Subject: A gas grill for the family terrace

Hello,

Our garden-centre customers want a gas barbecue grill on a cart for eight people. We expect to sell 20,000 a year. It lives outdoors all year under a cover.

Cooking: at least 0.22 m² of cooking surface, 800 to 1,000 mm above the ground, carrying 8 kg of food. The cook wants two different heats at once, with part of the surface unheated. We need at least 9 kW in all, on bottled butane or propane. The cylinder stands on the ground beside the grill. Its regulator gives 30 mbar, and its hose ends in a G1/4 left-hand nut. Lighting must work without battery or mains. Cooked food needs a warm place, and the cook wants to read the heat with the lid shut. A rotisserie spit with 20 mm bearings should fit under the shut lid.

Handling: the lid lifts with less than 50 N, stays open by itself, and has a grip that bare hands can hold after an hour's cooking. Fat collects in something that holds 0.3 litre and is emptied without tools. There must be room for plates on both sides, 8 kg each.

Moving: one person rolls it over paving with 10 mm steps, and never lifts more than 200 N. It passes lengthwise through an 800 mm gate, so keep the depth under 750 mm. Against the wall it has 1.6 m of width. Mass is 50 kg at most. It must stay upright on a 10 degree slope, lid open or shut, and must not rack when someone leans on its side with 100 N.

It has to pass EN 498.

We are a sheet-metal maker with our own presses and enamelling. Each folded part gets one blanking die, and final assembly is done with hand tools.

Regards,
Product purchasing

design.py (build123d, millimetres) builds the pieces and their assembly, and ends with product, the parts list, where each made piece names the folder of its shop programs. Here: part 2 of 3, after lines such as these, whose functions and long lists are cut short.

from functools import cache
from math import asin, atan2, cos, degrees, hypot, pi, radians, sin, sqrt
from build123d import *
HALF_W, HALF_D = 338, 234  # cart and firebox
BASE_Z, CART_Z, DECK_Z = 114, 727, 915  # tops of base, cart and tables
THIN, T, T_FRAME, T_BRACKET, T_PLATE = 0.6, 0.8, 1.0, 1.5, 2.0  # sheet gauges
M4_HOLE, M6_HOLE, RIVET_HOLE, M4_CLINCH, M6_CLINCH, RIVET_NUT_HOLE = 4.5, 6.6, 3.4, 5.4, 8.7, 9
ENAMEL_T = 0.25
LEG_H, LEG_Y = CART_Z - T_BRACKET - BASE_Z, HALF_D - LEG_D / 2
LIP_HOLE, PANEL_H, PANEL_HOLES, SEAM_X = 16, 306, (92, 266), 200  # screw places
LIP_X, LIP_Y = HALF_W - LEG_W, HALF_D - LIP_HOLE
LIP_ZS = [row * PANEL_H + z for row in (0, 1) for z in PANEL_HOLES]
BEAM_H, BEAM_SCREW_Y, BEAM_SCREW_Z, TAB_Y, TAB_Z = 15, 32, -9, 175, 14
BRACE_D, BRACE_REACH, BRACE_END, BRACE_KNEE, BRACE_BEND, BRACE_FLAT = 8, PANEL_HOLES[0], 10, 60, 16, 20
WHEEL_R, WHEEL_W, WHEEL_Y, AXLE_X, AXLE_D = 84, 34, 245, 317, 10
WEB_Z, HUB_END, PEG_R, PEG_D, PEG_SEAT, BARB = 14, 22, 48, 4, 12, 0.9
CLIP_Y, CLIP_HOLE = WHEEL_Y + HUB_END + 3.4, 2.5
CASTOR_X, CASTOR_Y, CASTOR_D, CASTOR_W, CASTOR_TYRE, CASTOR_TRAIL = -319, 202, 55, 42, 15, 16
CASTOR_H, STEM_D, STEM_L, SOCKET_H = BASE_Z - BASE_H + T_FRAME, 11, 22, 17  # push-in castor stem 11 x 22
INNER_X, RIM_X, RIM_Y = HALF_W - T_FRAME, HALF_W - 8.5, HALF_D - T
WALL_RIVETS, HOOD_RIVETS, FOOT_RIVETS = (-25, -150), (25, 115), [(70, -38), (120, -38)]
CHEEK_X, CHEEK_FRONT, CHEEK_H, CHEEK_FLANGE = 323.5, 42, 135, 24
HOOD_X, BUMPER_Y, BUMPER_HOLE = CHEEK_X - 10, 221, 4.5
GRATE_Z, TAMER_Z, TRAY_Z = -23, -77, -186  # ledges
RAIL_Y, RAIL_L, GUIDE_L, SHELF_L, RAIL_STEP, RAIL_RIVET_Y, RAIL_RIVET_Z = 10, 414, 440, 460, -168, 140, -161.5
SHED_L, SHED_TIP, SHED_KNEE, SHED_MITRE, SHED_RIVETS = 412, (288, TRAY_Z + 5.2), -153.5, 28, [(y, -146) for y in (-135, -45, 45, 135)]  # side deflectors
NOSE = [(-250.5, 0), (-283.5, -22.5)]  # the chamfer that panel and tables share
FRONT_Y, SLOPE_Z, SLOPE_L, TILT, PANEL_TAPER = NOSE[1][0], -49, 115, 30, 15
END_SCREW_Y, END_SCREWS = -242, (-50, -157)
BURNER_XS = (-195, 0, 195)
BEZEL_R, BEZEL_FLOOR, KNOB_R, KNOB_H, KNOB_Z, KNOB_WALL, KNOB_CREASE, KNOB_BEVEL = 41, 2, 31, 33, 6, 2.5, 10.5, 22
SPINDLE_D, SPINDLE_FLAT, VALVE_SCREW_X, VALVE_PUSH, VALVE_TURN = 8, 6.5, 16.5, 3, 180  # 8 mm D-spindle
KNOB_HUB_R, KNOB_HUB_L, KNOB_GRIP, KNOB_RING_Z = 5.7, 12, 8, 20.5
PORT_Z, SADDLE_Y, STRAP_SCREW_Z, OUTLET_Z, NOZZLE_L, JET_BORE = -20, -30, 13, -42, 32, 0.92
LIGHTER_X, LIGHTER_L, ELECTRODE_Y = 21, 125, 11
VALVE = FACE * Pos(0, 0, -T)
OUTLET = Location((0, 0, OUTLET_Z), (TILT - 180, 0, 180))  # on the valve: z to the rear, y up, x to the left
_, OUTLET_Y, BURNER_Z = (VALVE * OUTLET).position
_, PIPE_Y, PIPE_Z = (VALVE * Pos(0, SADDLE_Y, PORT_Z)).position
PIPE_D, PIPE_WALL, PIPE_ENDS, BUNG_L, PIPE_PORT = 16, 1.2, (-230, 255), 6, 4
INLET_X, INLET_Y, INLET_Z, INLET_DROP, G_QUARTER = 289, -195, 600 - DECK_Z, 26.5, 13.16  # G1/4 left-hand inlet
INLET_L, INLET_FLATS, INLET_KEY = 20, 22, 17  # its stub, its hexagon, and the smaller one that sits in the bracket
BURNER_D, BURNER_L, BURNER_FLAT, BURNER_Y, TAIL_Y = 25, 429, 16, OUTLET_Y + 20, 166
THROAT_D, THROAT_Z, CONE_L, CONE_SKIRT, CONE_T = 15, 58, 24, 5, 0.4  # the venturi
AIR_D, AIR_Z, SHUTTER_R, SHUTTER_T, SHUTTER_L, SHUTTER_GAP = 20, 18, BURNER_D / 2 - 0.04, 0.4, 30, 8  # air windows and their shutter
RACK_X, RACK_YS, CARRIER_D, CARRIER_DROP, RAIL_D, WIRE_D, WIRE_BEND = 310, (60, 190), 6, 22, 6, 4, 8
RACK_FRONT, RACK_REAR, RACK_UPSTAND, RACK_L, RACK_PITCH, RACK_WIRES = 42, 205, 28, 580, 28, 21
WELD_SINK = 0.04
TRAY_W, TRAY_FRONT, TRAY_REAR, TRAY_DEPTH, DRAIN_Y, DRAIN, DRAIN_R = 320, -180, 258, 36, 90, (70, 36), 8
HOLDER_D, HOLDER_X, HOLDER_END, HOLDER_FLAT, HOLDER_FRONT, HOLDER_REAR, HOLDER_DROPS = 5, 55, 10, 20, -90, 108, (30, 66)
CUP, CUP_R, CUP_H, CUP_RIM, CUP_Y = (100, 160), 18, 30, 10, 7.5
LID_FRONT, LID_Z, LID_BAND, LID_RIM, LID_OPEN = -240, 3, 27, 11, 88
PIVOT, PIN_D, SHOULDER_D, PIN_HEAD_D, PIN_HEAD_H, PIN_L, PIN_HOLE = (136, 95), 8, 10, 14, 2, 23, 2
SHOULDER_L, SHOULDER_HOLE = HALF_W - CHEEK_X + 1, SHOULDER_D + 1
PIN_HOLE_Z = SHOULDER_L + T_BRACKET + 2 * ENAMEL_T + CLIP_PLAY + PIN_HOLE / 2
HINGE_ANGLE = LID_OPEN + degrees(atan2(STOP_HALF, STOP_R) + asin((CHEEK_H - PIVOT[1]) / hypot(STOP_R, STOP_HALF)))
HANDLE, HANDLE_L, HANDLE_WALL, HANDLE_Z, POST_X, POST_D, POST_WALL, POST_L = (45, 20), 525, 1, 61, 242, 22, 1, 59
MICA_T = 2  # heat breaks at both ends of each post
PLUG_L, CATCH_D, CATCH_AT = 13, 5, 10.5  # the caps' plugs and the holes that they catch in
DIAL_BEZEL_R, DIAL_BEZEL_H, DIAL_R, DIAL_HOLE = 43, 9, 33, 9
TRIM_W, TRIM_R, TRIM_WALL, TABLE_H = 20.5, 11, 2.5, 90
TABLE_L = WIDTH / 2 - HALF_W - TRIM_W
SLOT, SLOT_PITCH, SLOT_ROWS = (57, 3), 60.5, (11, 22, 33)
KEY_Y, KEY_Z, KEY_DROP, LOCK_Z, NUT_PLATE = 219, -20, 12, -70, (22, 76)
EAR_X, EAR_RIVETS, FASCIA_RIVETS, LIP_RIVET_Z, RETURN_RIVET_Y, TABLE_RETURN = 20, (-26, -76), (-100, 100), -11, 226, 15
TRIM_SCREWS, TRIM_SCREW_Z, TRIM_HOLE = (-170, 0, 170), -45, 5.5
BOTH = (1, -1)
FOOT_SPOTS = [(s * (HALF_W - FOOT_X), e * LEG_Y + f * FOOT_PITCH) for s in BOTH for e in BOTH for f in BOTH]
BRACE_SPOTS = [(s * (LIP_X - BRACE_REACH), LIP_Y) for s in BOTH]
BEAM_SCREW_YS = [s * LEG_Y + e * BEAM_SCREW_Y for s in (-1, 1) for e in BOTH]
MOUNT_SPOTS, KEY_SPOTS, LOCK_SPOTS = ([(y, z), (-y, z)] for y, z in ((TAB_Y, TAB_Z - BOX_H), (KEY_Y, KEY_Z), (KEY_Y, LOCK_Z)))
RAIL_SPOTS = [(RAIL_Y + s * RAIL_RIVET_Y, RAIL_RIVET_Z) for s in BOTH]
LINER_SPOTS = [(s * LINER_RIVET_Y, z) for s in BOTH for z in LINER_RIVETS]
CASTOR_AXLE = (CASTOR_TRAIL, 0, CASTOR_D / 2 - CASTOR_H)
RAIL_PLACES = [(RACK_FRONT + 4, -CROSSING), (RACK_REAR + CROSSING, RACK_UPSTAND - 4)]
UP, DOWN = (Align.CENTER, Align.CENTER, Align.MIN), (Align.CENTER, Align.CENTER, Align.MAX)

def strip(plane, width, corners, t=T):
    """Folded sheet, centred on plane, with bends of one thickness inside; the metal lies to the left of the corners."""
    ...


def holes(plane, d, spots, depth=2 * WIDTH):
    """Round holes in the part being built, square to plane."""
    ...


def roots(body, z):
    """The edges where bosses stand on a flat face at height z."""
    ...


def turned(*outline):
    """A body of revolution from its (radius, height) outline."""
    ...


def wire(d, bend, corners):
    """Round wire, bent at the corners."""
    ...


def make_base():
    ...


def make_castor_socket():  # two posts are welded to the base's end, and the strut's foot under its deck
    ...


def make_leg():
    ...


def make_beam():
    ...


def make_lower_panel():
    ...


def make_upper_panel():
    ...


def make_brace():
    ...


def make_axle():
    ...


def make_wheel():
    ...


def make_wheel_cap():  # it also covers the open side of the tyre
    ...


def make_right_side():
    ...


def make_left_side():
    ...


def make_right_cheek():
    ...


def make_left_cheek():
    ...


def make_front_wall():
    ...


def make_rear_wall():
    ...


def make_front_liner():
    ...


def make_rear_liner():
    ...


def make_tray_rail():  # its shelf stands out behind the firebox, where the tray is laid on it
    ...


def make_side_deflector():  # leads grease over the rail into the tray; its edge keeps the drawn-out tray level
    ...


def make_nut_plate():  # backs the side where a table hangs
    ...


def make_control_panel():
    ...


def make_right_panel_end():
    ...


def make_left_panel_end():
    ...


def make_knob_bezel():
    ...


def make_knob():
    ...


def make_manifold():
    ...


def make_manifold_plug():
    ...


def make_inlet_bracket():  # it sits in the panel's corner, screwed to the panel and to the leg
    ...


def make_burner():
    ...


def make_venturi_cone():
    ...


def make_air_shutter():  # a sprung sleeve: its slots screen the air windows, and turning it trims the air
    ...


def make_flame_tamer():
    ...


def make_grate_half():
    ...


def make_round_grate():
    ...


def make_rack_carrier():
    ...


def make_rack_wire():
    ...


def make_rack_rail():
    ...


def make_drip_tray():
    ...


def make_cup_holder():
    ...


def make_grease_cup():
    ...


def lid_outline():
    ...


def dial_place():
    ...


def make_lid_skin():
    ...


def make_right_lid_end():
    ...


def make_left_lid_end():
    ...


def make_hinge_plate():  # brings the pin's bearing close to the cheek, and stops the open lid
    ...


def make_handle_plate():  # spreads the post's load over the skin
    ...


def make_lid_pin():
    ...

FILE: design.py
def make_handle_bar():
    with BuildPart() as bar:
        with BuildSketch(Plane.YZ):
            SlotOverall(*HANDLE, rotation=90)
            offset(amount=-HANDLE_WALL, mode=Mode.SUBTRACT)
        extrude(amount=HANDLE_L / 2, both=True)
        holes(Plane.XZ.offset(-HANDLE[1] / 2), RIVET_NUT_HOLE, [(s * POST_X, 0) for s in BOTH], 6)  # for M6 rivet nuts
        holes(Plane.XZ.offset(-HANDLE[1] / 2), CATCH_D, [(s * (HANDLE_L / 2 - CATCH_AT), 0) for s in BOTH], 6)
    return bar.part


def make_handle_post():
    with BuildPart() as post:
        Cylinder(POST_D / 2, POST_L, align=UP)
        Hole(POST_D / 2 - POST_WALL)
    return post.part


def make_handle_cap():
    tall, wide = HANDLE
    with BuildPart() as cap:
        with BuildSketch():
            SlotOverall(tall, wide)
        extrude(amount=2.5)
        fillet(cap.edges().group_by(Axis.Z)[-1], 1.2)
        for inset, mode in (HANDLE_WALL - 0.04, Mode.ADD), (HANDLE_WALL + 1.4, Mode.SUBTRACT):  # hollow plug
            with BuildSketch():
                SlotOverall(tall - 2 * inset, wide - 2 * inset)
            extrude(amount=-PLUG_L, taper=0.5 if mode == Mode.ADD else -1, mode=mode)
        fillet(cap.faces().filter_by_position(Axis.Z, -0.01, 0.01).filter_by(lambda f: not f.inner_wires()).edges(), 0.8)
        face, catch = wide / 2 - HANDLE_WALL, CATCH_D / 2 - 0.8 - CATCH_AT
        with BuildSketch(Plane.YZ):  # barb
            Polygon((face - 0.5, catch), (face + 0.6, catch), (face - 0.1, catch - 3.4), (face - 0.5, catch - 3.4), align=None)
        extrude(amount=1.5, both=True)
    return cap.part


def dial_bezel_form(inset, depth=4):
    r, h, floor = DIAL_BEZEL_R - inset, DIAL_BEZEL_H - inset, ENAMEL_T + THIN - inset
    with BuildPart() as form:
        with BuildSketch(Plane.XZ) as section:
            Polygon((0, -depth), (r, -depth), (r, 3 - 0.5 * inset), (DIAL_R + 2 - inset / 3, h), (DIAL_R - 5 + inset / 5, h),
                    (10 + inset / 5, floor), (0, floor), align=None)  # its middle is sunk onto the lid
            fillet([v for v in section.vertices() if v.X > 15 and v.Y > 0], 2.4 - inset)
        revolve(axis=Axis.Z)
    return form.part


def make_thermometer_bezel():
    with BuildPart() as bezel:
        add(dial_bezel_form(0))
        add(dial_bezel_form(THIN), mode=Mode.SUBTRACT)
        with BuildSketch(dial_place().inverse() * Location(Plane.YZ)):  # the rim sits on the lid's enamel
            offset(lid_outline(), ENAMEL_T - T)
        extrude(amount=2 * DIAL_BEZEL_R, both=True, mode=Mode.SUBTRACT)
        holes(Plane.XY, DIAL_HOLE, [(0, 0)])
    return bezel.part


# ---- Side tables

def make_table_top():
    y, low, length = HALF_D, T_FRAME - TABLE_H, TABLE_L - 2 * T
    with BuildPart() as top:
        add(strip(Plane.YZ.offset(length / 2), length, [(y - TABLE_RETURN, low), (y, low), (y, 0), (-y, 0), (-y, low), (TABLE_RETURN - y, low)]))
        add(strip(Plane.XZ, 2 * y - 4 * T, [(TABLE_L, TRIM_SCREW_Z - 15), (TABLE_L, 0), (0, 0)]))
        with BuildSketch():  # three rows of slots, the middle one staggered
            with Locations((SLOT_ROWS[0], 0), (SLOT_ROWS[2], 0)), GridLocations(0, SLOT_PITCH, 1, 7):
                SlotOverall(*SLOT, rotation=90)
            with Locations((SLOT_ROWS[1], 0)):
                with GridLocations(0, SLOT_PITCH, 1, 6):
                    SlotOverall(*SLOT, rotation=90)
                with GridLocations(0, 6.5 * SLOT_PITCH, 1, 2):
                    SlotOverall(SLOT[0] - SLOT_PITCH / 2, SLOT[1], rotation=90)
        extrude(amount=-T, mode=Mode.SUBTRACT)
        holes(Plane.XZ, RIVET_HOLE, [(EAR_X, z) for z in EAR_RIVETS] + [(TABLE_L / 2 + x, LIP_RIVET_Z) for x in FASCIA_RIVETS])
        holes(Plane.XY.offset(low), RIVET_HOLE, [(TABLE_L / 2 + x, s * RETURN_RIVET_Y) for x in FASCIA_RIVETS for s in BOTH], 4)
        holes(Plane.YZ, TRIM_HOLE, [(ty, TRIM_SCREW_Z) for ty in TRIM_SCREWS])
    return top.part


def make_table_fascia():
    with BuildPart() as fascia:
        add(strip(Plane.YZ, TABLE_L, [(-HALF_D, -20), (-HALF_D, 0), *NOSE, (FRONT_Y, -TABLE_H), (TABLE_RETURN - HALF_D, -TABLE_H)], T_FRAME))
        holes(Plane.XZ.offset(HALF_D), RIVET_HOLE, [(x, LIP_RIVET_Z) for x in FASCIA_RIVETS], 4)
        holes(Plane.XY, RIVET_HOLE, [(x, -RETURN_RIVET_Y) for x in FASCIA_RIVETS])
    return fascia.part


def make_table_bracket():
    t, top, low = T_BRACKET, -T - 2 * T_BRACKET, 4 - TABLE_H
    with BuildPart() as bracket:
        add(strip(Plane.XY.offset((top + low) / 2), top - low, [(EAR_X + 12, RIM_Y), (0, RIM_Y), (0, -RIM_Y), (EAR_X + 12, -RIM_Y)], t))
        add(strip(Plane.XZ, 2 * RIM_Y - 4 * t, [(8.5, -T), (0, -T), (0, -10)], t))
        with BuildSketch(Plane.YZ):
            with Locations((0, low)):
                RectangleRounded(370, 120, 8)
            with Locations(*[(s * KEY_Y, KEY_Z - KEY_DROP) for s in BOTH]):  # keyholes
                Circle(6.75)
                with Locations((0, KEY_DROP / 2)):
                    SlotCenterToCenter(KEY_DROP, M6_HOLE, rotation=90)
        extrude(amount=t, mode=Mode.SUBTRACT)
        holes(Plane.YZ, M6_HOLE, LOCK_SPOTS)
        holes(Plane.XZ, RIVET_HOLE, [(EAR_X, z) for z in EAR_RIVETS])
    return bracket.part


def trim_body(inset):
    with BuildPart() as body:
        with BuildSketch():
            Polygon((HALF_D, 0), *NOSE, (FRONT_Y, -TABLE_H), (HALF_D, -TABLE_H), align=None)
            if inset:
                offset(amount=-inset, kind=Kind.INTERSECTION)
        extrude(amount=TRIM_W - inset, taper=1)
        fillet(body.edges().group_by(Axis.Z)[-1].sort_by(Axis.Y)[-1], TRIM_R - inset)
        if inset:
            fillet([e for e in body.edges() if e.bounding_box().max.Z > 1], 0.8)
    return body.part


@cache
def make_right_trim():
    with BuildPart() as trim:
        add(trim_body(0))
        add(trim_body(TRIM_WALL), mode=Mode.SUBTRACT)
        with Locations(*[(y, TRIM_SCREW_Z) for y in TRIM_SCREWS]):  # screw bosses
            Cone(4.2, 4.4, TRIM_W - TRIM_WALL, align=UP)
            fillet(roots(trim, TRIM_W - TRIM_WALL), 0.7)
            Cone(1.7, 1.5, TRIM_W - TRIM_WALL, align=UP, mode=Mode.SUBTRACT)
    return trim.part


def make_left_trim():
    return mirror(make_right_trim(), Plane.YZ)


# ---- Bought parts

def spindle_section(tight=0):
    with BuildSketch() as section:
        Circle((SPINDLE_D - tight) / 2)
        with Locations((0, SPINDLE_FLAT - (SPINDLE_D + tight) / 2)):
            Rectangle(SPINDLE_D, SPINDLE_D, align=(Align.CENTER, Align.MIN), mode=Mode.SUBTRACT)
    return section.sketch

def make_valve_body():  # lock pin, spring, lighting poppet and piezo hammer lie inside
    with BuildPart() as body:
        with BuildSketch():
            SlotOverall(2 * VALVE_SCREW_X + 10, 10)
        extrude(amount=-5)
        Cylinder(12, 6 - OUTLET_Z, align=DOWN)
        with Locations((-4, 19, PORT_Z)):  # piezo housing
            Box(52, 18, 22)
        with Locations((0, (SADDLE_Y + 0.5) / 2, PORT_Z)):  # saddle
            Box(16, -SADDLE_Y - 0.5, 2 * STRAP_SCREW_Z + 9)
        with Locations(OUTLET):
            Cylinder(6, NOZZLE_L, align=UP)
            spigot = BURNER_D / 2 - THIN - 0.4  # its cone finds and centres the burner's mouth
            add(turned((0, NOZZLE_L - 14), (spigot, NOZZLE_L - 14), (spigot, NOZZLE_L - 7), (6, NOZZLE_L), (0, NOZZLE_L)))
            with Locations((LIGHTER_X / 2 + 2, 0, 0)):
                Box(LIGHTER_X + 4, 10, 12)
            with Locations((LIGHTER_X, 0, 0)):  # lighting tube, with a lug for the electrode
                Cylinder(3, LIGHTER_L, align=UP)
                with Locations((0, ELECTRODE_Y / 2 + 2.5, LIGHTER_L - 18)):
                    Box(8, ELECTRODE_Y + 5, 6)
                Cylinder(2, LIGHTER_L, align=UP, mode=Mode.SUBTRACT)
                with Locations((0, ELECTRODE_Y, LIGHTER_L - 18)):
                    Cylinder(2.5, 8, mode=Mode.SUBTRACT)
            Cylinder(1.5, NOZZLE_L, align=UP, mode=Mode.SUBTRACT)
            with Locations((0, 0, NOZZLE_L)):  # M6 x 0.75 seat of the jet
                Cylinder(3, 6, align=DOWN, mode=Mode.SUBTRACT)
        holes(Plane.YZ, PIPE_D, [(SADDLE_Y, PORT_Z)])
        holes(Plane.XZ.offset(-SADDLE_Y), 11, [(0, PORT_Z)], PIPE_D + 2)  # seat of the seal
        holes(Plane.XZ.offset(-SADDLE_Y / 2), PIPE_PORT, [(0, PORT_Z)], -SADDLE_Y)
        holes(Plane.XZ.offset(-SADDLE_Y), 4, [(0, PORT_Z + s * STRAP_SCREW_Z) for s in BOTH], 22)
        holes(Plane.XY, 4, [(s * VALVE_SCREW_X, 0) for s in BOTH], 12)
        holes(Plane.XY, SPINDLE_D + 0.2, [(0, 0)], 12)
        holes(Plane.XY.offset(-17), 12.06, [(0, 0)], 24)  # the plug's seat
        holes(Plane.XY.offset(OUTLET_Z + 6), 5, [(0, 0)], 16)
    return body.part


def make_valve_plug():
    with BuildPart() as plug:
        add(turned((0, -12), (SPINDLE_D / 2 + 0.05, -12), (SPINDLE_D / 2 + 0.05, -5), (6, -5), (6, -29), (2.5, -29), (2.5, -16), (0, -16)))
        holes(Plane.YZ.offset(-5), PIPE_PORT, [(0, PORT_Z)], 10)  # high, open at 90 degrees
        holes(Plane.XZ.offset(-5), 0.7, [(0, PORT_Z)], 10)  # low, open at the end of the turn
        with BuildSketch(Plane.XY.offset(PORT_Z)):  # a tapering groove meters the gas from high down to low, so that the flame stays lit
            Polygon((0, 0), (-9, 0), (-9, 9), (-3.6, 9), align=None)
            with Locations((0.8, 0.8)):
                Circle(5.4, mode=Mode.SUBTRACT)
        extrude(amount=0.5, both=True, mode=Mode.SUBTRACT)
    return plug.part


def make_valve_spindle():
    with BuildPart() as spindle:
        with BuildSketch(Plane.XY.offset(T + KNOB_Z + KNOB_H - KNOB_WALL)):
            add(spindle_section())
        extrude(amount=-KNOB_H - KNOB_Z)
        with Locations((0, 0, VALVE_PUSH - 12)):
            Cylinder(SPINDLE_D / 2, 15, align=UP)
    return spindle.part

def make_valve_strap():
    with BuildPart() as strap:
        with Locations((0, SADDLE_Y - 5.75, PORT_Z)):
            Box(16, 10.5, 2 * STRAP_SCREW_Z + 9)
        holes(Plane.YZ, PIPE_D, [(SADDLE_Y, PORT_Z)])
        holes(Plane.XZ, M4_HOLE, [(0, PORT_Z + s * STRAP_SCREW_Z) for s in BOTH])
    return strap.part


def make_valve_seal():
    with BuildPart() as seal:
        with BuildSketch(Plane.ZX.offset(SADDLE_Y)), Locations((PORT_Z, 0)):
            Circle(5.4)
            Circle(PIPE_PORT / 2 + 0.5, mode=Mode.SUBTRACT)
        extrude(amount=PIPE_D / 2 + 1)
        holes(Plane.YZ, PIPE_D - 0.5, [(SADDLE_Y, PORT_Z)])  # squeezed by the manifold
    return seal.part


def make_valve_electrode():
    with BuildPart() as electrode:
        Cylinder(2.5, 24)
        add(wire(1.5, 2, [(0, 0, 11), (0, 0, 19), (0, -4.5, 19)]))
    return electrode.part


def make_gas_jet():
    with BuildPart() as jet:
        with BuildSketch():
            RegularPolygon(3.5, 6, major_radius=False)
        extrude(amount=2.5)
        add(turned((0, -4.5), (3, -4.5), (3, 2.5), (2.1, 3.5), (0, 3.5)))
        add(turned((0, -4.5), (1.5, -4.5), (1.5, 1), (JET_BORE / 2, 2), (JET_BORE / 2, 3.5), (0, 3.5)), mode=Mode.SUBTRACT)
    return jet.part


def make_gas_line():
    path = [(PIPE_ENDS[1], PIPE_Y, PIPE_Z), (INLET_X, PIPE_Y, PIPE_Z), (INLET_X, INLET_Y, PIPE_Z), (INLET_X, INLET_Y, INLET_Z - INLET_L)]
    with BuildPart() as line:
        add(wire(12, 28, path))
        with Locations(Plane(path[0], z_dir=(-1, 0, 0))):  # socket, brazed on the manifold
            add(turned((0, -4), (9.5, -4), (9.5, 12), (PIPE_D / 2 + 0.04, 12), (PIPE_D / 2 + 0.04, 0), (0, 0)))
        for flats, height in (INLET_FLATS, 8), (INLET_KEY, 0.2 - T_PLATE):
            with BuildSketch(Plane.XY.offset(INLET_Z)), Locations((INLET_X, INLET_Y)):
                RegularPolygon(flats / 2, 6, major_radius=False)
            extrude(amount=height)
        with Locations(path[-1]):  # G1/4 left-hand, with a 60 degree seat for the hose's nipple
            Cylinder(G_QUARTER / 2, INLET_L, align=UP)
            Cone(5, 3.5, 2.6, align=UP, mode=Mode.SUBTRACT)
        add(wire(8, 28, path), mode=Mode.SUBTRACT)
    return line.part


def make_thermometer_case():
    with BuildPart() as case:
        add(turned((0, -60), (2, -60), (2, -24), (4, -24), (4, 0), (DIAL_R, 0), (DIAL_R, 4), (DIAL_R - 2, 6), (DIAL_R - 6, 6), (DIAL_R - 6, 2), (0, 2)))
        with Locations((0, 0, 2)), PolarLocations(DIAL_R - 11, 21, -45, 283.5):  # the dial's ticks
            Box(6, 0.8, 0.6, mode=Mode.SUBTRACT)
        holes(Plane.XY, 2.1, [(0, 0)], 8)
    return case.part


def make_thermometer_pointer():
    with BuildPart() as pointer:
        with BuildSketch(Plane.XY.offset(2.6)):
            Polygon((-7, -1.6), (DIAL_R - 10, -0.3), (DIAL_R - 10, 0.3), (-7, 1.6), align=None)
            Circle(3)
        extrude(amount=0.5)
        Cylinder(1, 6)
    return pointer.part


def make_thermometer_glass():
    return turned((0, 4), (DIAL_R - 6, 4), (DIAL_R - 6, 5.5), (0, 5.5))


def make_castor_stem():
    r, ring = STEM_D / 2, SOCKET_H + 0.1  # the spring ring opens above the socket
    return turned((0, -22), (4, -22), (4, -1.5), (8, -1.5), (8, 0), (r, 0), (r, ring), (r + 0.45, ring + 0.6), (r, ring + 2), (r - 1, STEM_L), (0, STEM_L))


def make_castor_body():
    with BuildPart() as body:
        with Locations((0, 0, -1.6)):
            Cylinder(8, 14, align=DOWN)
            Cylinder(5.5, 34, align=DOWN)
        with Locations(Location(CASTOR_AXLE, (90, 0, 0))):
            Cylinder(CASTOR_D / 2 - 2, CASTOR_W - 2 * CASTOR_TYRE - 0.6)
            Cylinder(3, CASTOR_W - 8)
            with Locations(Rot(0, 0, 35) * Pos(CASTOR_D / 2 + 2, 0)):  # brake lever
                Box(16, 4, 10)
        holes(Plane.XY, 8.2, [(0, 0)], 44.4)
    return body.part


def make_castor_wheel():
    r, face = CASTOR_D / 2, CASTOR_W / 2
    return turned((3.1, face - CASTOR_TYRE), (r - 1.5, face - CASTOR_TYRE), (r, face - CASTOR_TYRE + 1.5), (r, face - 1.5), (r - 1.5, face),
                  (8.5, face), (8, face - 1), (0, face - 1), (0, face - 3.9), (3.1, face - 3.9))


def make_mica_washer():  # its step centres the post, its recess takes the rivet nut's head
    step = POST_D / 2 - POST_WALL - 0.1
    return turned((6.6, 0), (POST_D / 2, 0), (POST_D / 2, MICA_T), (step, MICA_T), (step, MICA_T + 3), (3.2, MICA_T + 3), (3.2, MICA_T), (6.6, MICA_T))


def make_bumper():
    r = BUMPER_HOLE / 2
    return turned((0, -5), (1.5, -5), (r + 0.7, -T_FRAME), (r, -T_FRAME), (r, 0), (4.5, 0), (4, LID_Z), (0, LID_Z))


def make_r_clip(d, length, pin):
    grip, loop, bend, y = (pin + d) / 2 + 0.05, 2.4 * d, 2 * d, 3.2 * d
    x = sqrt((grip + bend) ** 2 - y ** 2)
    back = -x - sqrt((bend + loop) ** 2 - (y - loop) ** 2)
    f, g, tip = loop / (loop + bend), grip / (grip + bend), length + back - loop - d / 2
    with BuildPart() as clip:
        with BuildLine() as path:
            leg = Line((tip, 0), (back, 0))
            for end in (back - f * (x + back), loop + f * (y - loop)), (-g * x, g * y), (g * x, g * y), (x + 0.77 * bend, y - 0.64 * bend):
                leg = TangentArc(leg @ 1, end, tangent=leg % 1)
        with BuildSketch(Plane.YZ.offset(tip)):
            Circle(d / 2)
        sweep(path=path.line)
    return clip.part


def make_screw(d, length, point=0.6):
    head, high = {4: (4, 3.1), 4.2: (4, 3.4), 6: (6, 4.6)}[d]
    with BuildPart() as screw:
        add(turned((0, -length), (d / 2 - min(point, 1.7), -length), (d / 2, point - length), (d / 2, 0), (head, 0), (head, 0.45 * high), (0.6 * head, high), (0, high)))
        with Locations((0, 0, high)), PolarLocations(0, 2, 0, 180):
            Box(head, 0.2 * d, high, mode=Mode.SUBTRACT)
    return screw.part


def make_cap_screw(length):
    with BuildPart() as screw:
        add(turned((0, -length), (2.4, -length), (3, 0.6 - length), (3, 0), (5, 0), (5, 6), (0, 6)))
        with BuildSketch(Plane.XY.offset(6)):
            RegularPolygon(2.5, 6, major_radius=False)
        extrude(amount=-3.3, mode=Mode.SUBTRACT)
    return screw.part


def make_nut(d, flats, height):
    with BuildPart() as nut:
        with BuildSketch():
            RegularPolygon(flats / 2, 6, major_radius=False)
            Circle(d / 2, mode=Mode.SUBTRACT)
        extrude(amount=height)
    return nut.part


def make_wing_nut():
    with BuildPart() as nut:
        with BuildSketch(Plane.XZ):
            Polygon((-7, 4), (7, 4), (20, 15), (16, 20.8), (6, 10.4), (-6, 10.4), (-16, 20.8), (-20, 15), align=None)
        extrude(amount=1.6, both=True)
        Cone(8, 6.4, 10.4, align=UP)
        Hole(4)
    return nut.part


def make_washer(bore, outside, thick):
    return turned((bore / 2, 0), (outside / 2, 0), (outside / 2, thick), (bore / 2, thick))


def make_clinch_nut(d):
    shank, body, high = {4: (M4_CLINCH, 7.9, 2), 6: (M6_CLINCH, 11, 4)}[d]
    return turned((d / 2, -0.9), (shank / 2, -0.9), (shank / 2, 0), (body / 2, 0), (body / 2, high), (d / 2, high))


def make_knob_ring():
    with BuildPart() as ring:
        add(make_washer(2 * KNOB_HUB_R - 0.2, 2 * KNOB_HUB_R + 0.8, 5))
        with Locations((KNOB_HUB_R, 0)):
            Box(4, 2, 12, mode=Mode.SUBTRACT)
    return ring.part


def make_rivet_nut():
    return turned((3, -14), (4.45, -14), (4.45, -3), (6, -2), (6, -HANDLE_WALL), (4.45, -HANDLE_WALL), (4.45, 0), (6.5, 0), (6.5, 1.5), (3.6, 1.5), (3.6, -7.5), (3, -7.5))


@cache
def make_rivet(grip, length=6):
    tip = 2 - length - grip
    return turned((0, tip), (1.7, tip + 0.8), (2.3, -grip - 1.2), (2.3, -grip), (1.6, -grip), (1.6, 0), (3.35, 0), (3.35, 0.45), (1, 1.3), (1, 0.4), (0, 0.4))


def on(x, y, z, way):
    return Location(Plane((x, y, z), z_dir=way))


def names(piece, *numbers):
    """Copies of a piece: the listed ones, or with one number all up to it."""
    return [f"{piece}-{i}" for i in (numbers if len(numbers) > 1 else range(1, numbers[0] + 1))]


def put(copies, way, travel=30):
    return {"put": [copies] if isinstance(copies, str) else copies, "from": list(way), "travel": travel}


def put_pairs(piece, count, way, travel=30):
    """The first half of the copies from one side, the second half from the other."""
    copies = names(piece, count)
    return [put(copies[:count // 2], way, travel), put(copies[count // 2:], [-v for v in way], travel)]


def joint(name, parent, at, axis, **more):
    return {"name": name, "type": "hinge", "on": parent, "moves": name, "at": list(at), "axis": list(axis), **more}


if __name__ == "__main__":
    PX, PY, PZ, NX, NY, NZ = (1, 0, 0), (0, 1, 0), (0, 0, 1), (-1, 0, 0), (0, -1, 0), (0, 0, -1)
    deck, hands = Pos(0, 0, DECK_Z), [Rot(0, 0, 0), Rot(0, 0, 180)]
    rights, lefts = Location(Plane.YZ), Rot(0, 0, 180) * Location(Plane.YZ)
    legs = [hand * Pos(HALF_W, s * e * LEG_Y, BASE_Z) for s, hand in zip(BOTH, hands) for e in (-1, 1)]
    wheels = [Location((AXLE_X, s * WHEEL_Y, WHEEL_R), (-90 * s, 0, 0)) for s in BOTH]
    castors = [Pos(CASTOR_X, s * CASTOR_Y, CASTOR_H) for s in BOTH]
    valves = [deck * Pos(x, 0, 0) * VALVE for x in BURNER_XS]
    tables = [deck * hand * Pos(HALF_W, 0, 0) for hand in hands]
    pins = [deck * Pos(s * (CHEEK_X + SHOULDER_L), *PIVOT) * Rot(0, 90 * s, 0) for s in BOTH]
    dial = deck * dial_place()
    gauge = dial * Pos(0, 0, DIAL_BEZEL_H)
    tray = deck * Pos(0, 0, TRAY_Z + THIN)
    holder = tray * Pos(0, DRAIN_Y, -TRAY_DEPTH - THIN - HOLDER_D / 2)
    cup = holder * Pos(0, CUP_Y, HOLDER_D / 2 + THIN - HOLDER_DROPS[0])
    rack = deck * Pos(0, 0, CHEEK_H + CARRIER_D + WIRE_D / 2 - WELD_SINK)
    skin_y = LID_FRONT + T
    handle = deck * Pos(0, skin_y - POST_L - 2 * MICA_T - HANDLE[1] / 2, HANDLE_Z)
    burners = [deck * Location((x, BURNER_Y, BURNER_Z), (-90, 0, 0)) for x in BURNER_XS]
    lip_spots = [(s, -LIP_Y, BASE_Z + z) for s in BOTH for z in LIP_ZS]

    m4x6, m4x8, m6x10, m6x12 = make_screw(4, 6), make_screw(4, 8), make_screw(6, 10), make_screw(6, 12)
    clinch, small_clinch, rivet = make_clinch_nut(6), make_clinch_nut(4), make_rivet(T + T_FRAME)
    leg, beam, brace, socket, wheel, cap = make_leg(), make_beam(), make_brace(), make_castor_socket(), make_wheel(), make_wheel_cap()
    valve_body, knob, bezel, burner, tamer = make_valve_body(), make_knob(), make_knob_bezel(), make_burner(), make_flame_tamer()
    grate, rack_wire, table_top, table_bracket = make_grate_half(), make_rack_wire(), make_table_top(), make_table_bracket()

    assembly = Compound(children=[
        Pos(0, 0, BASE_Z) * make_base(),  # Base-1
        *[Pos(x, y, BASE_Z - T_FRAME) * Rot(180, 0, 0) * clinch for x, y in FOOT_SPOTS + BRACE_SPOTS],  # Base nut
        *[place * socket for place in castors],  # Castor socket
        *[place * make_castor_stem() for place in castors],  # Castor stem
        *[place * make_castor_body() for place in castors],  # Castor body
        *[place * Location(CASTOR_AXLE, (90 * s, 0, 0)) * make_castor_wheel() for place in castors for s in BOTH],  # Castor wheel
        Pos(AXLE_X, 0, WHEEL_R) * make_axle(),  # Axle-1
        *[place * wheel for place in wheels],  # Wheel
        *[place * Pos(0, 0, HUB_END + 0.3) * make_washer(10.5, 20, 2) for place in wheels],  # Axle washer
        *[Location((AXLE_X, s * CLIP_Y, WHEEL_R), (90, 0, -90)) * make_r_clip(2, 41, AXLE_D) for s in BOTH],  # Axle clip
        *[place * Pos(0, 0, WHEEL_W) * cap for place in wheels],  # Wheel cap
        *[place * leg for place in legs],  # Leg
        *[on(s * (LIP_X + T_FRAME), y, z, (s, 0, 0)) * clinch for s, y, z in lip_spots],  # Panel nut
        *[on(s * (LIP_X + T_FRAME), LIP_Y, BASE_Z + BRACE_REACH, (s, 0, 0)) * clinch for s in BOTH],  # Brace nut
        *[Pos(x, y, BASE_Z + T_FRAME) * m6x10 for x, y in FOOT_SPOTS],  # Foot screw
        *[hand * on(INNER_X, y, CART_Z + BEAM_SCREW_Z, NX) * small_clinch for hand in hands for y in BEAM_SCREW_YS],  # Beam nut
        *[hand * Pos(HALF_W, 0, CART_Z) * beam for hand in hands],  # Beam
        *[hand * on(HALF_W + T_BRACKET, y, CART_Z + BEAM_SCREW_Z, PX) * m4x6 for hand in hands for y in BEAM_SCREW_YS],  # Beam screw
        Pos(0, -HALF_D, BASE_Z) * make_lower_panel(),  # Lower panel-1
        Pos(0, -HALF_D, BASE_Z + PANEL_H) * make_upper_panel(),  # Upper panel-1
        *[on(s * (LIP_X - T), y, z, (-s, 0, 0)) * make_cap_screw(10) for s, y, z in lip_spots],  # Panel screw
        *[Pos(s * SEAM_X, -LIP_Y, BASE_Z + PANEL_H + T) * m6x10 for s in BOTH],  # Seam screw
        *[on(s * SEAM_X, -LIP_Y, BASE_Z + PANEL_H - T, NZ) * make_nut(6, 10, 5.2) for s in BOTH],  # Seam nut
        *[Pos(s * LIP_X, LIP_Y, BASE_Z) * hand * brace for s, hand in zip(BOTH, hands)],  # Brace
        *[Pos(x, y, BASE_Z + 0.4 * BRACE_D) * m6x10 for x, y in BRACE_SPOTS],  # Brace foot screw
        *[on(s * (LIP_X - 0.4 * BRACE_D), LIP_Y, BASE_Z + BRACE_REACH, (-s, 0, 0)) * m6x10 for s in BOTH],  # Brace head screw

        Pos(HALF_W, 0, DECK_Z) * rights * make_right_side(),  # Right side-1
        Pos(-HALF_W, 0, DECK_Z) * lefts * make_left_side(),  # Left side-1
        *[deck * hand * on(INNER_X, y, z, NX) * clinch for hand in hands for y, z in MOUNT_SPOTS],  # Side nut
        *[deck * hand * Pos(INNER_X, s * KEY_Y, (KEY_Z + LOCK_Z) / 2) * lefts * make_nut_plate() for hand in hands for s in BOTH],  # Nut plate
        *[deck * hand * on(INNER_X - T_PLATE, s * KEY_Y, z, NX) * clinch for hand in hands for s in BOTH for z in (KEY_Z, LOCK_Z)],  # Table nut
        *[deck * hand * on(HALF_W + T_BRACKET, y, z, PX) * m6x10 for hand in hands for y, z in MOUNT_SPOTS],  # Firebox screw
        deck * make_right_cheek(),  # Right cheek-1
        deck * make_left_cheek(),  # Left cheek-1
        *[deck * on(s * HALF_W, y, z, (s, 0, 0)) * make_rivet(T_FRAME + T_BRACKET, 8) for s in BOTH for y, z in FOOT_RIVETS],  # Cheek rivet
        *[deck * Pos(0, RAIL_Y) * hand * make_tray_rail() for hand in hands],  # Tray rail
        *[deck * hand * make_side_deflector() for hand in hands],  # Side deflector
        deck * hands[1] * make_front_liner(),  # Front liner-1
        deck * make_rear_liner(),  # Rear liner-1
        *[deck * on(x, TAIL_Y, BURNER_Z - THIN - T_FRAME, NZ) * small_clinch for x in BURNER_XS],  # Burner nut
        *[deck * on(s * HALF_W, y, z, (s, 0, 0)) * rivet for s in BOTH for y, z in RAIL_SPOTS],  # Rail rivet

        *[deck * hand * on(HALF_W, y, z, PX) * rivet for hand in hands for y, z in SHED_RIVETS],  # Deflector rivet
        *[deck * hand * on(HALF_W, y, z, PX) * make_rivet(2 * T_FRAME) for hand in hands for y, z in LINER_SPOTS],  # Liner rivet
        deck * make_front_wall(),  # Front wall-1
        *[deck * on(s * (INNER_X - T), END_SCREW_Y, z, (-s, 0, 0)) * small_clinch for s in BOTH for z in END_SCREWS],  # End nut
        deck * make_rear_wall(),  # Rear wall-1
        *[deck * on(s * RIM_X, -RIM_Y - T_FRAME, z, NY) * make_rivet(2 * T_FRAME) for s in BOTH for z in WALL_RIVETS],  # Front rivet
        *[deck * on(s * RIM_X, HALF_D, z, PY) * rivet for s in BOTH for z in WALL_RIVETS],  # Rear rivet
        *[deck * on(s * HOOD_X, HALF_D, z, PY) * make_rivet(T + T_BRACKET, 8) for s in BOTH for z in HOOD_RIVETS],  # Hood rivet
        *[deck * Pos(s * RIM_X, e * BUMPER_Y) * make_bumper() for s in BOTH for e in (-1, 1)],  # Bumper

        deck * make_control_panel(),  # Control panel-1
        deck * make_right_panel_end(),  # Right panel end-1
        deck * make_left_panel_end(),  # Left panel end-1
        *[deck * on(s * HALF_W, END_SCREW_Y, z, (s, 0, 0)) * m4x6 for s in BOTH for z in END_SCREWS],  # End screw
        deck * VALVE * Pos(0, SADDLE_Y, PORT_Z) * make_manifold(),  # Manifold-1
        deck * on(PIPE_ENDS[0], PIPE_Y, PIPE_Z, NX) * make_manifold_plug(),  # Manifold plug-1
        deck * make_gas_line(),  # Gas line-1
        deck * Pos(INLET_X, 0, INLET_Z) * make_inlet_bracket(),  # Inlet bracket-1
        deck * on(INLET_X, T_PLATE - RIM_Y, INLET_Z + INLET_DROP, PY) * small_clinch,  # Bracket nut-1
        deck * on(INLET_X, INLET_Y, INLET_Z - T_PLATE, NZ) * make_nut(G_QUARTER, INLET_FLATS, 6),  # Inlet nut-1
        deck * on(INLET_X, -HALF_D, INLET_Z + INLET_DROP, NY) * m4x6,  # Inlet screw-1
        deck * on(LIP_X + T_FRAME, -LIP_Y, INLET_Z + INLET_DROP, PX) * clinch,  # Inlet leg nut-1
        deck * on(LIP_X - T - T_PLATE, -LIP_Y, INLET_Z + INLET_DROP, NX) * make_cap_screw(10),  # Inlet leg screw-1
        *[place * valve_body for place in valves],  # Valve body
        *[place * make_valve_plug() for place in valves],  # Valve plug
        *[place * make_valve_spindle() for place in valves],  # Valve spindle
        *[place * OUTLET * Pos(LIGHTER_X, ELECTRODE_Y, LIGHTER_L - 18) * make_valve_electrode() for place in valves],  # Valve electrode
        *[place * make_valve_seal() for place in valves],  # Saddle seal
        *[place * make_valve_strap() for place in valves],  # Saddle strap
        *[place * on(0, SADDLE_Y - 11, PORT_Z + s * STRAP_SCREW_Z, NY) * make_screw(4, 20) for place in valves for s in BOTH],  # Strap screw
        *[place * OUTLET * Pos(0, 0, NOZZLE_L) * make_gas_jet() for place in valves],  # Gas jet
        *[place * Pos(0, 0, T) * bezel for place in valves],  # Knob bezel

        *[place * Pos(s * VALVE_SCREW_X, 0, T + BEZEL_FLOOR) * m4x8 for place in valves for s in BOTH],  # Valve screw
        *[place * Pos(0, 0, T + KNOB_Z) * knob for place in valves],  # Knob
        *[place * Pos(0, 0, T + KNOB_Z + KNOB_RING_Z) * make_knob_ring() for place in valves],  # Knob ring
        *[place * burner for place in burners],  # Burner
        *[place * on(0, 0, THROAT_Z + s * CONE_L, (0, 0, -s)) * make_venturi_cone() for place in burners for s in BOTH],  # Venturi cone
        *[place * Pos(0, 0, AIR_Z) * make_air_shutter() for place in burners],  # Air shutter
        *[deck * Pos(x, TAIL_Y, BURNER_Z + THIN) * m4x6 for x in BURNER_XS],  # Burner screw

        *[deck * Pos(x, 0, TAMER_Z) * tamer for x in BURNER_XS],  # Flame tamer
        *[deck * hand * Pos(0, 0, GRATE_Z) * grate for hand in hands],  # Grate half
        deck * Pos(0, 0, GRATE_Z) * make_round_grate(),  # Round grate-1
        *[deck * Pos(0, y, CHEEK_H + CARRIER_D / 2) * make_rack_carrier() for y in RACK_YS],  # Rack carrier
        *[rack * spot * rack_wire for spot in GridLocations(RACK_PITCH, 0, RACK_WIRES, 1)],  # Rack wire
        *[rack * Pos(0, y, z) * make_rack_rail() for y, z in RAIL_PLACES],  # Rack rail
        tray * make_drip_tray(),  # Drip tray-1
        holder * make_cup_holder(),  # Cup holder-1
        *[tray * Pos(s * HOLDER_X, DRAIN_Y, -TRAY_DEPTH) * m4x8 for s in BOTH],  # Holder screw
        *[holder * on(s * HOLDER_X, 0, 0.1 * HOLDER_D, NZ) * make_nut(4, 7, 3.2) for s in BOTH],  # Holder nut
        cup * make_grease_cup(),  # Grease cup-1

        deck * make_lid_skin(),  # Lid skin-1
        Pos(HALF_W, 0, DECK_Z) * rights * make_right_lid_end(),  # Right lid end-1
        Pos(-HALF_W, 0, DECK_Z) * lefts * make_left_lid_end(),  # Left lid end-1
        *[deck * Location(Plane((s * (HALF_W - T), *PIVOT), Vector(PY).rotate(Axis.X, HINGE_ANGLE), (-s, 0, 0))) * make_hinge_plate() for s in BOTH],  # Hinge plate
        *[place * make_lid_pin() for place in pins],  # Lid pin
        *[place * Pos(0, 0, -PIN_HOLE_Z) * make_r_clip(1.6, 36, PIN_D) for place in pins],  # Lid clip
        handle * make_handle_bar(),  # Handle bar-1
        *[handle * Location((s * HANDLE_L / 2, 0, 0), (0, 90 * s, 0)) * make_handle_cap() for s in BOTH],  # Handle cap
        *[handle * on(s * POST_X, HANDLE[1] / 2, 0, PY) * make_rivet_nut() for s in BOTH],  # Handle nut
        *[deck * on(s * POST_X, skin_y - MICA_T, HANDLE_Z, NY) * make_handle_post() for s in BOTH],  # Handle post
        *[deck * on(s * POST_X, y, HANDLE_Z, way) * make_mica_washer() for y, way in ((skin_y, NY), (skin_y - POST_L - 2 * MICA_T, PY)) for s in BOTH],  # Handle washer
        *[deck * Location((s * POST_X, skin_y + T, HANDLE_Z), (-90, 0, 0)) * make_handle_plate() for s in BOTH],  # Handle plate
        *[deck * on(s * POST_X, skin_y + T + T_PLATE, HANDLE_Z, PY) * make_cap_screw(80) for s in BOTH],  # Handle screw
        dial * make_thermometer_bezel(),  # Thermometer bezel-1
        gauge * make_thermometer_case(),  # Thermometer case-1
        gauge * Rot(0, 0, 225) * make_thermometer_pointer(),  # Thermometer pointer-1
        gauge * make_thermometer_glass(),  # Thermometer glass-1
        dial * on(0, 0, -T - 0.06, NZ) * make_washer(8.4, 16, 1.6),  # Thermometer washer-1
        dial * on(0, 0, -T - 1.66, NZ) * make_wing_nut(),  # Wing nut-1

        *[place * table_top for place in tables],  # Table top
        *[place * table_bracket for place in tables],  # Table bracket
        *[deck * on(s * (HALF_W + EAR_X), e * HALF_D, z, (0, e, 0)) * make_rivet(T + T_BRACKET) for s in BOTH for e in BOTH for z in EAR_RIVETS],  # Ear rivet
        *[deck * Pos(s * (HALF_W + TABLE_L / 2), 0) * make_table_fascia() for s in BOTH],  # Table fascia
        *[deck * on(s * (HALF_W + TABLE_L / 2) + x, -RIM_Y, LIP_RIVET_Z, PY) * rivet for s in BOTH for x in FASCIA_RIVETS],  # Lip rivet
        *[deck * on(s * (HALF_W + TABLE_L / 2) + x, -RETURN_RIVET_Y, -TABLE_H, NZ) * rivet for s in BOTH for x in FASCIA_RIVETS],  # Return rivet
        Pos(HALF_W + TABLE_L, 0, DECK_Z) * rights * make_right_trim(),  # Right trim-1
        Pos(-HALF_W - TABLE_L, 0, DECK_Z) * lefts * make_left_trim(),  # Left trim-1
        *[place * on(TABLE_L - T, y, TRIM_SCREW_Z, NX) * make_screw(4.2, 13, 3.3) for place in tables for y in TRIM_SCREWS],  # Trim screw
        *[place * on(T_BRACKET, y, z, PX) * m6x12 for place in tables for y, z in KEY_SPOTS],  # Keyhole screw
        *[place * on(T_BRACKET, y, z, PX) * make_washer(6.4, 12, 1.6) for place in tables for y, z in LOCK_SPOTS],  # Table washer
        *[place * on(T_BRACKET + 1.6, y, z, PX) * m6x12 for place in tables for y, z in LOCK_SPOTS],  # Table screw
    ])

    PAINT, HOT_PAINT, ENAMEL, STAINLESS = "light grey paint", "grey paint", "black paint", "stainless steel 304"
    made = {
        ("steel DC01", PAINT): ["Base", "Castor socket", "Leg", "Beam", "Lower panel", "Upper panel", "Table top", "Table fascia",
                                "Lid skin", "Right lid end", "Left lid end", "Hinge plate", "Handle plate"],
        ("steel DC01", HOT_PAINT): ["Right side", "Left side", "Nut plate", "Right cheek", "Left cheek", "Front wall", "Rear wall", "Front liner", "Rear liner",
                                    "Side deflector", "Table bracket"],
        ("steel DC01", ENAMEL): ["Flame tamer", "Drip tray"],
        ("galvanised steel DX51D", "zinc steel"): ["Tray rail"],
        ("cold-heading steel C10C", HOT_PAINT): ["Manifold plug"],
        ("steel DC01", "zinc steel"): ["Inlet bracket", "Grease cup"],
        ("mild steel S235", HOT_PAINT): ["Manifold"],
        ("mild steel S235", "zinc steel"): ["Axle", "Brace", "Cup holder"],
        ("mild steel S235", "chrome"): ["Rack carrier", "Rack wire", "Rack rail"],
        (STAINLESS, STAINLESS): ["Control panel", "Right panel end", "Left panel end", "Burner", "Venturi cone", "Air shutter",
                                 "Handle bar", "Handle post", "Thermometer bezel", "Lid pin"],
        ("cast iron", ENAMEL): ["Grate half", "Round grate"],
        ("PBT-GF30", "light grey plastic"): ["Knob bezel"],
        ("PP", "dark grey plastic"): ["Wheel"],
        ("PP", "light grey plastic"): ["Wheel cap"],
        ("ASA", "light grey plastic"): ["Right trim", "Left trim"],
        ("PA6", "grey plastic"): ["Knob", "Handle cap"],
    }
    standard = {
        "ISO7045 M6x10": ["Foot screw", "Seam screw", "Brace foot screw", "Brace head screw"],
        "ISO4762 M6x10": ["Panel screw", "Inlet leg screw"],  # in the panels' corners only an angled key has room
        "ISO7045 M4x6": ["Beam screw", "End screw", "Inlet screw"], "ISO7045 M4x8": ["Valve screw", "Holder screw"],
        "CLINCH M6": ["Base nut", "Panel nut", "Brace nut", "Inlet leg nut"], "CLINCH M4": ["Beam nut", "End nut", "Bracket nut"],
        "ISO7045 M4x20": ["Strap screw"], "TAPPING 4.2x13": ["Trim screw"],
        "ISO4032 M6": ["Seam nut"], "ISO4032 M4": ["Holder nut"], "ISO7089 M10": ["Axle washer"],
    }
    stainless = {  # A2, for all that reaches into the firebox or the lid
        "ISO7045 M6x10": ["Firebox screw"], "ISO7045 M6x12": ["Keyhole screw", "Table screw"], "ISO7045 M4x6": ["Burner screw"], "ISO4762 M6x80": ["Handle screw"],
        "CLINCH M6": ["Side nut", "Table nut"], "CLINCH M4": ["Burner nut"], "DIN315 M8": ["Wing nut"], "ISO7089 M8": ["Thermometer washer"], "ISO7089 M6": ["Table washer"],
    }

    def unit(name, material, finish, grams, **more):
        return {"bought": name, "material": material, "finish": finish, "grams": grams, **more}

    def thread(male, d, pitch, start, end):
        return {"male": male, "d": d, "pitch": pitch, "from": list(start), "to": list(end)}

    TAP = "barbecue gas valve with piezo igniter and lighting tube, push and turn, spindle 8, saddle for 16 mm pipe, 3.5 kW"
    CASTOR, GAUGE = "twin-wheel castor 55, stem 11 x 22, brake, 40 kg", "bimetal lid thermometer 66 mm, 50 to 350 C, M8 stem"
    pieces = {name: {"folder": name.lower().replace(" ", "_"), "material": material, "finish": finish} for (material, finish), group in made.items() for name in group}
    pieces["Air shutter"]["flexible"] = True
    pieces |= {name: {"bought": size} for size, group in standard.items() for name in group}
    pieces |= {name: {"bought": size, "material": STAINLESS, "finish": STAINLESS} for size, group in stainless.items() for name in group}
    pieces |= {f"{place} rivet": unit("stainless blind rivet 3.2 x 6, dome, grip 0.5 to 3", STAINLESS, STAINLESS, 0.6, set=True)
               for place in ("Rail", "Deflector", "Liner", "Front", "Rear", "Ear", "Lip", "Return")}
    pieces |= {f"{place} rivet": unit("stainless blind rivet 3.2 x 8, dome, grip 3 to 5", STAINLESS, STAINLESS, 0.8, set=True)
               for place in ("Cheek", "Hood")}  # their grip takes in four coats of enamel
    pieces |= {
        "Valve body": unit(TAP, "aluminium", "aluminium", 120, threads=[
            thread(False, 6, 0.75, (OUTLET * Pos(0, 0, NOZZLE_L)).position, (OUTLET * Pos(0, 0, NOZZLE_L - 6)).position),
            *[thread(False, 4, 0.7, (s * VALVE_SCREW_X, 0, 0), (s * VALVE_SCREW_X, 0, -5)) for s in BOTH],
            *[thread(False, 4, 0.7, (0, SADDLE_Y + 0.5, PORT_Z + s * STRAP_SCREW_Z), (0, SADDLE_Y + 11, PORT_Z + s * STRAP_SCREW_Z)) for s in BOTH]]),
        "Valve plug": unit(TAP, "brass", "brass", 16),
        "Valve spindle": unit(TAP, "brass", "brass", 17),
        "Valve electrode": unit(TAP, "ceramic", "white plastic", 2),
        "Saddle seal": unit("saddle seal FKM for 16 mm gas pipe", "rubber FKM", "black rubber", 0.2),
        "Saddle strap": unit("valve saddle strap for 16 mm gas pipe", "aluminium", "aluminium", 10),
        "Gas jet": unit("gas jet M6x0.75, 0.92 mm", "brass", "brass", 1.6, threads=[thread(True, 6, 0.75, (0, 0, -4.5), (0, 0, 0))]),
        "Gas line": unit("corrugated stainless gas line DN8 x 300, G1/4 LH bulkhead inlet with hexagon neck, brazing socket 16", STAINLESS, STAINLESS, 90,
                         threads=[thread(True, G_QUARTER, 1.337, (INLET_X, INLET_Y, INLET_Z - INLET_L), (INLET_X, INLET_Y, INLET_Z + 0.2 - T_PLATE))]),
        "Inlet nut": unit("lock nut G1/4 LH, DIN431", "brass", "brass", 14, threads=[thread(False, G_QUARTER, 1.337, (0, 0, 0), (0, 0, 6))]),
        "Thermometer case": unit(GAUGE, STAINLESS, STAINLESS, 45, threads=[thread(True, 8, 1.25, (0, 0, -24), (0, 0, 0))]),
        "Thermometer pointer": unit(GAUGE, "aluminium", "red paint", 0.2),
        "Thermometer glass": unit(GAUGE, "glass", "clear", 8),
        "Castor stem": unit(CASTOR, "zinc steel", "zinc steel", 28),
        "Castor body": unit(CASTOR, "pa6", "dark grey plastic", 30),
        "Castor wheel": unit(CASTOR, "pa6", "dark grey plastic", 18),
        "Bumper": unit("push-in silicone bumper 9 x 3 for a 4.5 mm hole", "silicone", "black rubber", 0.3),
        "Axle clip": unit("R-clip 2 mm, for 8 to 10 mm pin, DIN11024, zinc-plated", "spring steel", "zinc steel", 2.4, flexible=True),
        "Lid clip": unit("R-clip 1.6 mm, for 6 to 8 mm pin, DIN11024, stainless A2", STAINLESS, STAINLESS, 1.3, flexible=True),
        "Handle nut": unit("blind rivet nut M6, flat head, sheet 0.5-3, steel", "zinc steel", "zinc steel", 4.3, set=True, threads=[thread(False, 6, 1, (0, 0, -7.5), (0, 0, -14))]),
        "Handle washer": unit("mica shoulder washer M6, 22 x 2, shoulder 19.8 x 3, 500 C", "mica", "grey plastic", 3),
        "Knob ring": unit("knob compression ring 11.5 x 5, spring steel", "spring steel", "blackened steel", 0.7, flexible=True),
    }

    spindle_way, saddle_way, dial_way = Plane(VALVE).z_dir, -Plane(VALVE).y_dir, Plane(dial).z_dir
    lid_parts = ["Lid skin-1", "Right lid end-1", "Left lid end-1", "Handle bar-1", "Thermometer bezel-1", "Thermometer case-1", "Thermometer glass-1",
                 "Thermometer washer-1", "Wing nut-1", *names("Hinge plate", 2), *names("Handle washer", 4),
                 *[c for part in ("cap", "nut", "post", "plate", "screw") for c in names(f"Handle {part}", 2)]]
    SIDES = {1: "Right", 2: "Left"}
    beam_nuts = {leg: names("Beam nut", first, first + 1) for leg, first in ((1, 1), (2, 3), (4, 5), (3, 7))}

    def table_steps(i, s):
        return [put(f"Table top-{i}", PZ), put(f"Table bracket-{i}", (-s, 0, 0), 60),
                put(names("Ear rivet", 4 * i - 3, 4 * i - 2), PY), put(names("Ear rivet", 4 * i - 1, 4 * i), NY),
                put(f"Table fascia-{i}", NY), put(names("Lip rivet", 2 * i - 1, 2 * i), PY), put(names("Return rivet", 2 * i - 1, 2 * i), NZ),
                put(f"{SIDES[i]} trim-1", (s, 0, 0)), put(names("Trim screw", 3 * i - 2, 3 * i - 1, 3 * i), (-s, 0, 0))]

    def side_steps(i, s):
        return [put(f"{SIDES[i]} side-1", PZ), put(names("Nut plate", 2 * i - 1, 2 * i), (-s, 0, 0)),
                put(names("Side nut", 2 * i - 1, 2 * i) + names("Table nut", *range(4 * i - 3, 4 * i + 1)), (-s, 0, 0)),
                put([f"{SIDES[i]} cheek-1", f"Tray rail-{i}"], (-s, 0, 0)),
                put(names("Cheek rivet", 2 * i - 1, 2 * i) + names("Rail rivet", 2 * i - 1, 2 * i), (s, 0, 0)),
                put(f"Side deflector-{i}", (-s, 0, 0), 60), put(names("Deflector rivet", *range(4 * i - 3, 4 * i + 1)), (s, 0, 0))]

    product = {
        "name": "Three-burner gas barbecue on a cart",
        "yearly": 20000,
        "pieces": pieces,
        "bodies": {
            "frame": ["Base-1"], "lid": lid_parts, "pointer": ["Thermometer pointer-1"],
            "tray": ["Drip tray-1", "Cup holder-1", *names("Holder screw", 2), *names("Holder nut", 2)], "cup": ["Grease cup-1"],
            **{f"valve {i}": [f"Valve plug-{i}"] for i in (1, 2, 3)},
            **{f"knob {i}": [f"Valve spindle-{i}", f"Knob-{i}", f"Knob ring-{i}"] for i in (1, 2, 3)},
            **{f"wheel {i}": [f"Wheel-{i}", f"Wheel cap-{i}"] for i in (1, 2)},
            **{f"castor {i}": [f"Castor body-{i}"] for i in (1, 2)},
            **{f"castor wheel {i}": [f"Castor wheel-{i}"] for i in (1, 2, 3, 4)},
        },

        "joins": [
            *[[nut, "Base-1", "press"] for nut in names("Base nut", 10)],
            *[[nut, "Leg-1" if i < 4 else "Leg-3", "press"] for i, nut in enumerate(names("Panel nut", 8))],
            *[[nut, f"Leg-{i}", "press"] for i, nuts in beam_nuts.items() for nut in nuts],
            *[[nut, "Front wall-1", "press"] for nut in names("End nut", 4)],
            *[[nut, "Rear liner-1", "press"] for nut in names("Burner nut", 3)],
            ["Bracket nut-1", "Inlet bracket-1", "press"], ["Inlet leg nut-1", "Leg-1", "press"],
            *[[nut, "Right side-1" if i < 2 else "Left side-1", "press"] for i, nut in enumerate(names("Side nut", 4))],
            *[[plate, "Right side-1" if i < 2 else "Left side-1", "weld"] for i, plate in enumerate(names("Nut plate", 4))],  # spot welds
            *[[nut, f"Nut plate-{i // 2 + 1}", "press"] for i, nut in enumerate(names("Table nut", 8))],
            *[[bumper, "Right side-1" if i < 2 else "Left side-1", "snap"] for i, bumper in enumerate(names("Bumper", 4))],
            *[join for i in (1, 2) for join in (
                [f"Brace nut-{i}", f"Leg-{2 * i}", "press"], [f"Castor socket-{i}", "Base-1", "weld"],  # spot welds
                [f"Castor stem-{i}", f"Castor socket-{i}", "snap"], [f"Wheel cap-{i}", f"Wheel-{i}", "snap"],
                [f"{SIDES[i]} lid end-1", "Lid skin-1", "weld"],  # spot welds
                [f"Hinge plate-{i}", f"{SIDES[i]} lid end-1", "weld"], [f"Handle plate-{i}", "Lid skin-1", "weld"],  # spot welds
                [f"{SIDES[i]} panel end-1", "Control panel-1", "weld"],  # TIG corner seams
                [f"Handle cap-{i}", "Handle bar-1", "snap"], [f"Handle nut-{i}", "Handle bar-1", "crimp"],  # rivet nuts, set by pulling
                [f"Rack carrier-{i}", "Right cheek-1", "rests"], [f"Rack carrier-{i}", "Left cheek-1", "rests"],
                ["Round grate-1", f"Grate half-{i}", "rests"])],
            *[[piece, ledge, "rests"] for piece in names("Grate half", 2) + names("Flame tamer", 3) for ledge in ("Front liner-1", "Rear liner-1")],
            *[[w, rod, "weld"] for w in names("Rack wire", RACK_WIRES) for rod in names("Rack carrier", 2) + names("Rack rail", 2)],  # cross-wire resistance welds
            *[join for i in (1, 2, 3) for join in ([f"Knob-{i}", f"Valve spindle-{i}", "press"], [f"Knob ring-{i}", f"Knob-{i}", "clamp"],
                                                    [f"Air shutter-{i}", f"Burner-{i}", "clamp"])],
            *[[cone, f"Burner-{i // 2 + 1}", "weld"] for i, cone in enumerate(names("Venturi cone", 6))],  # laser spots through the tube
            ["Gas line-1", "Manifold-1", "solder"], ["Manifold plug-1", "Manifold-1", "solder"],  # silver-brazed by torch
        ],
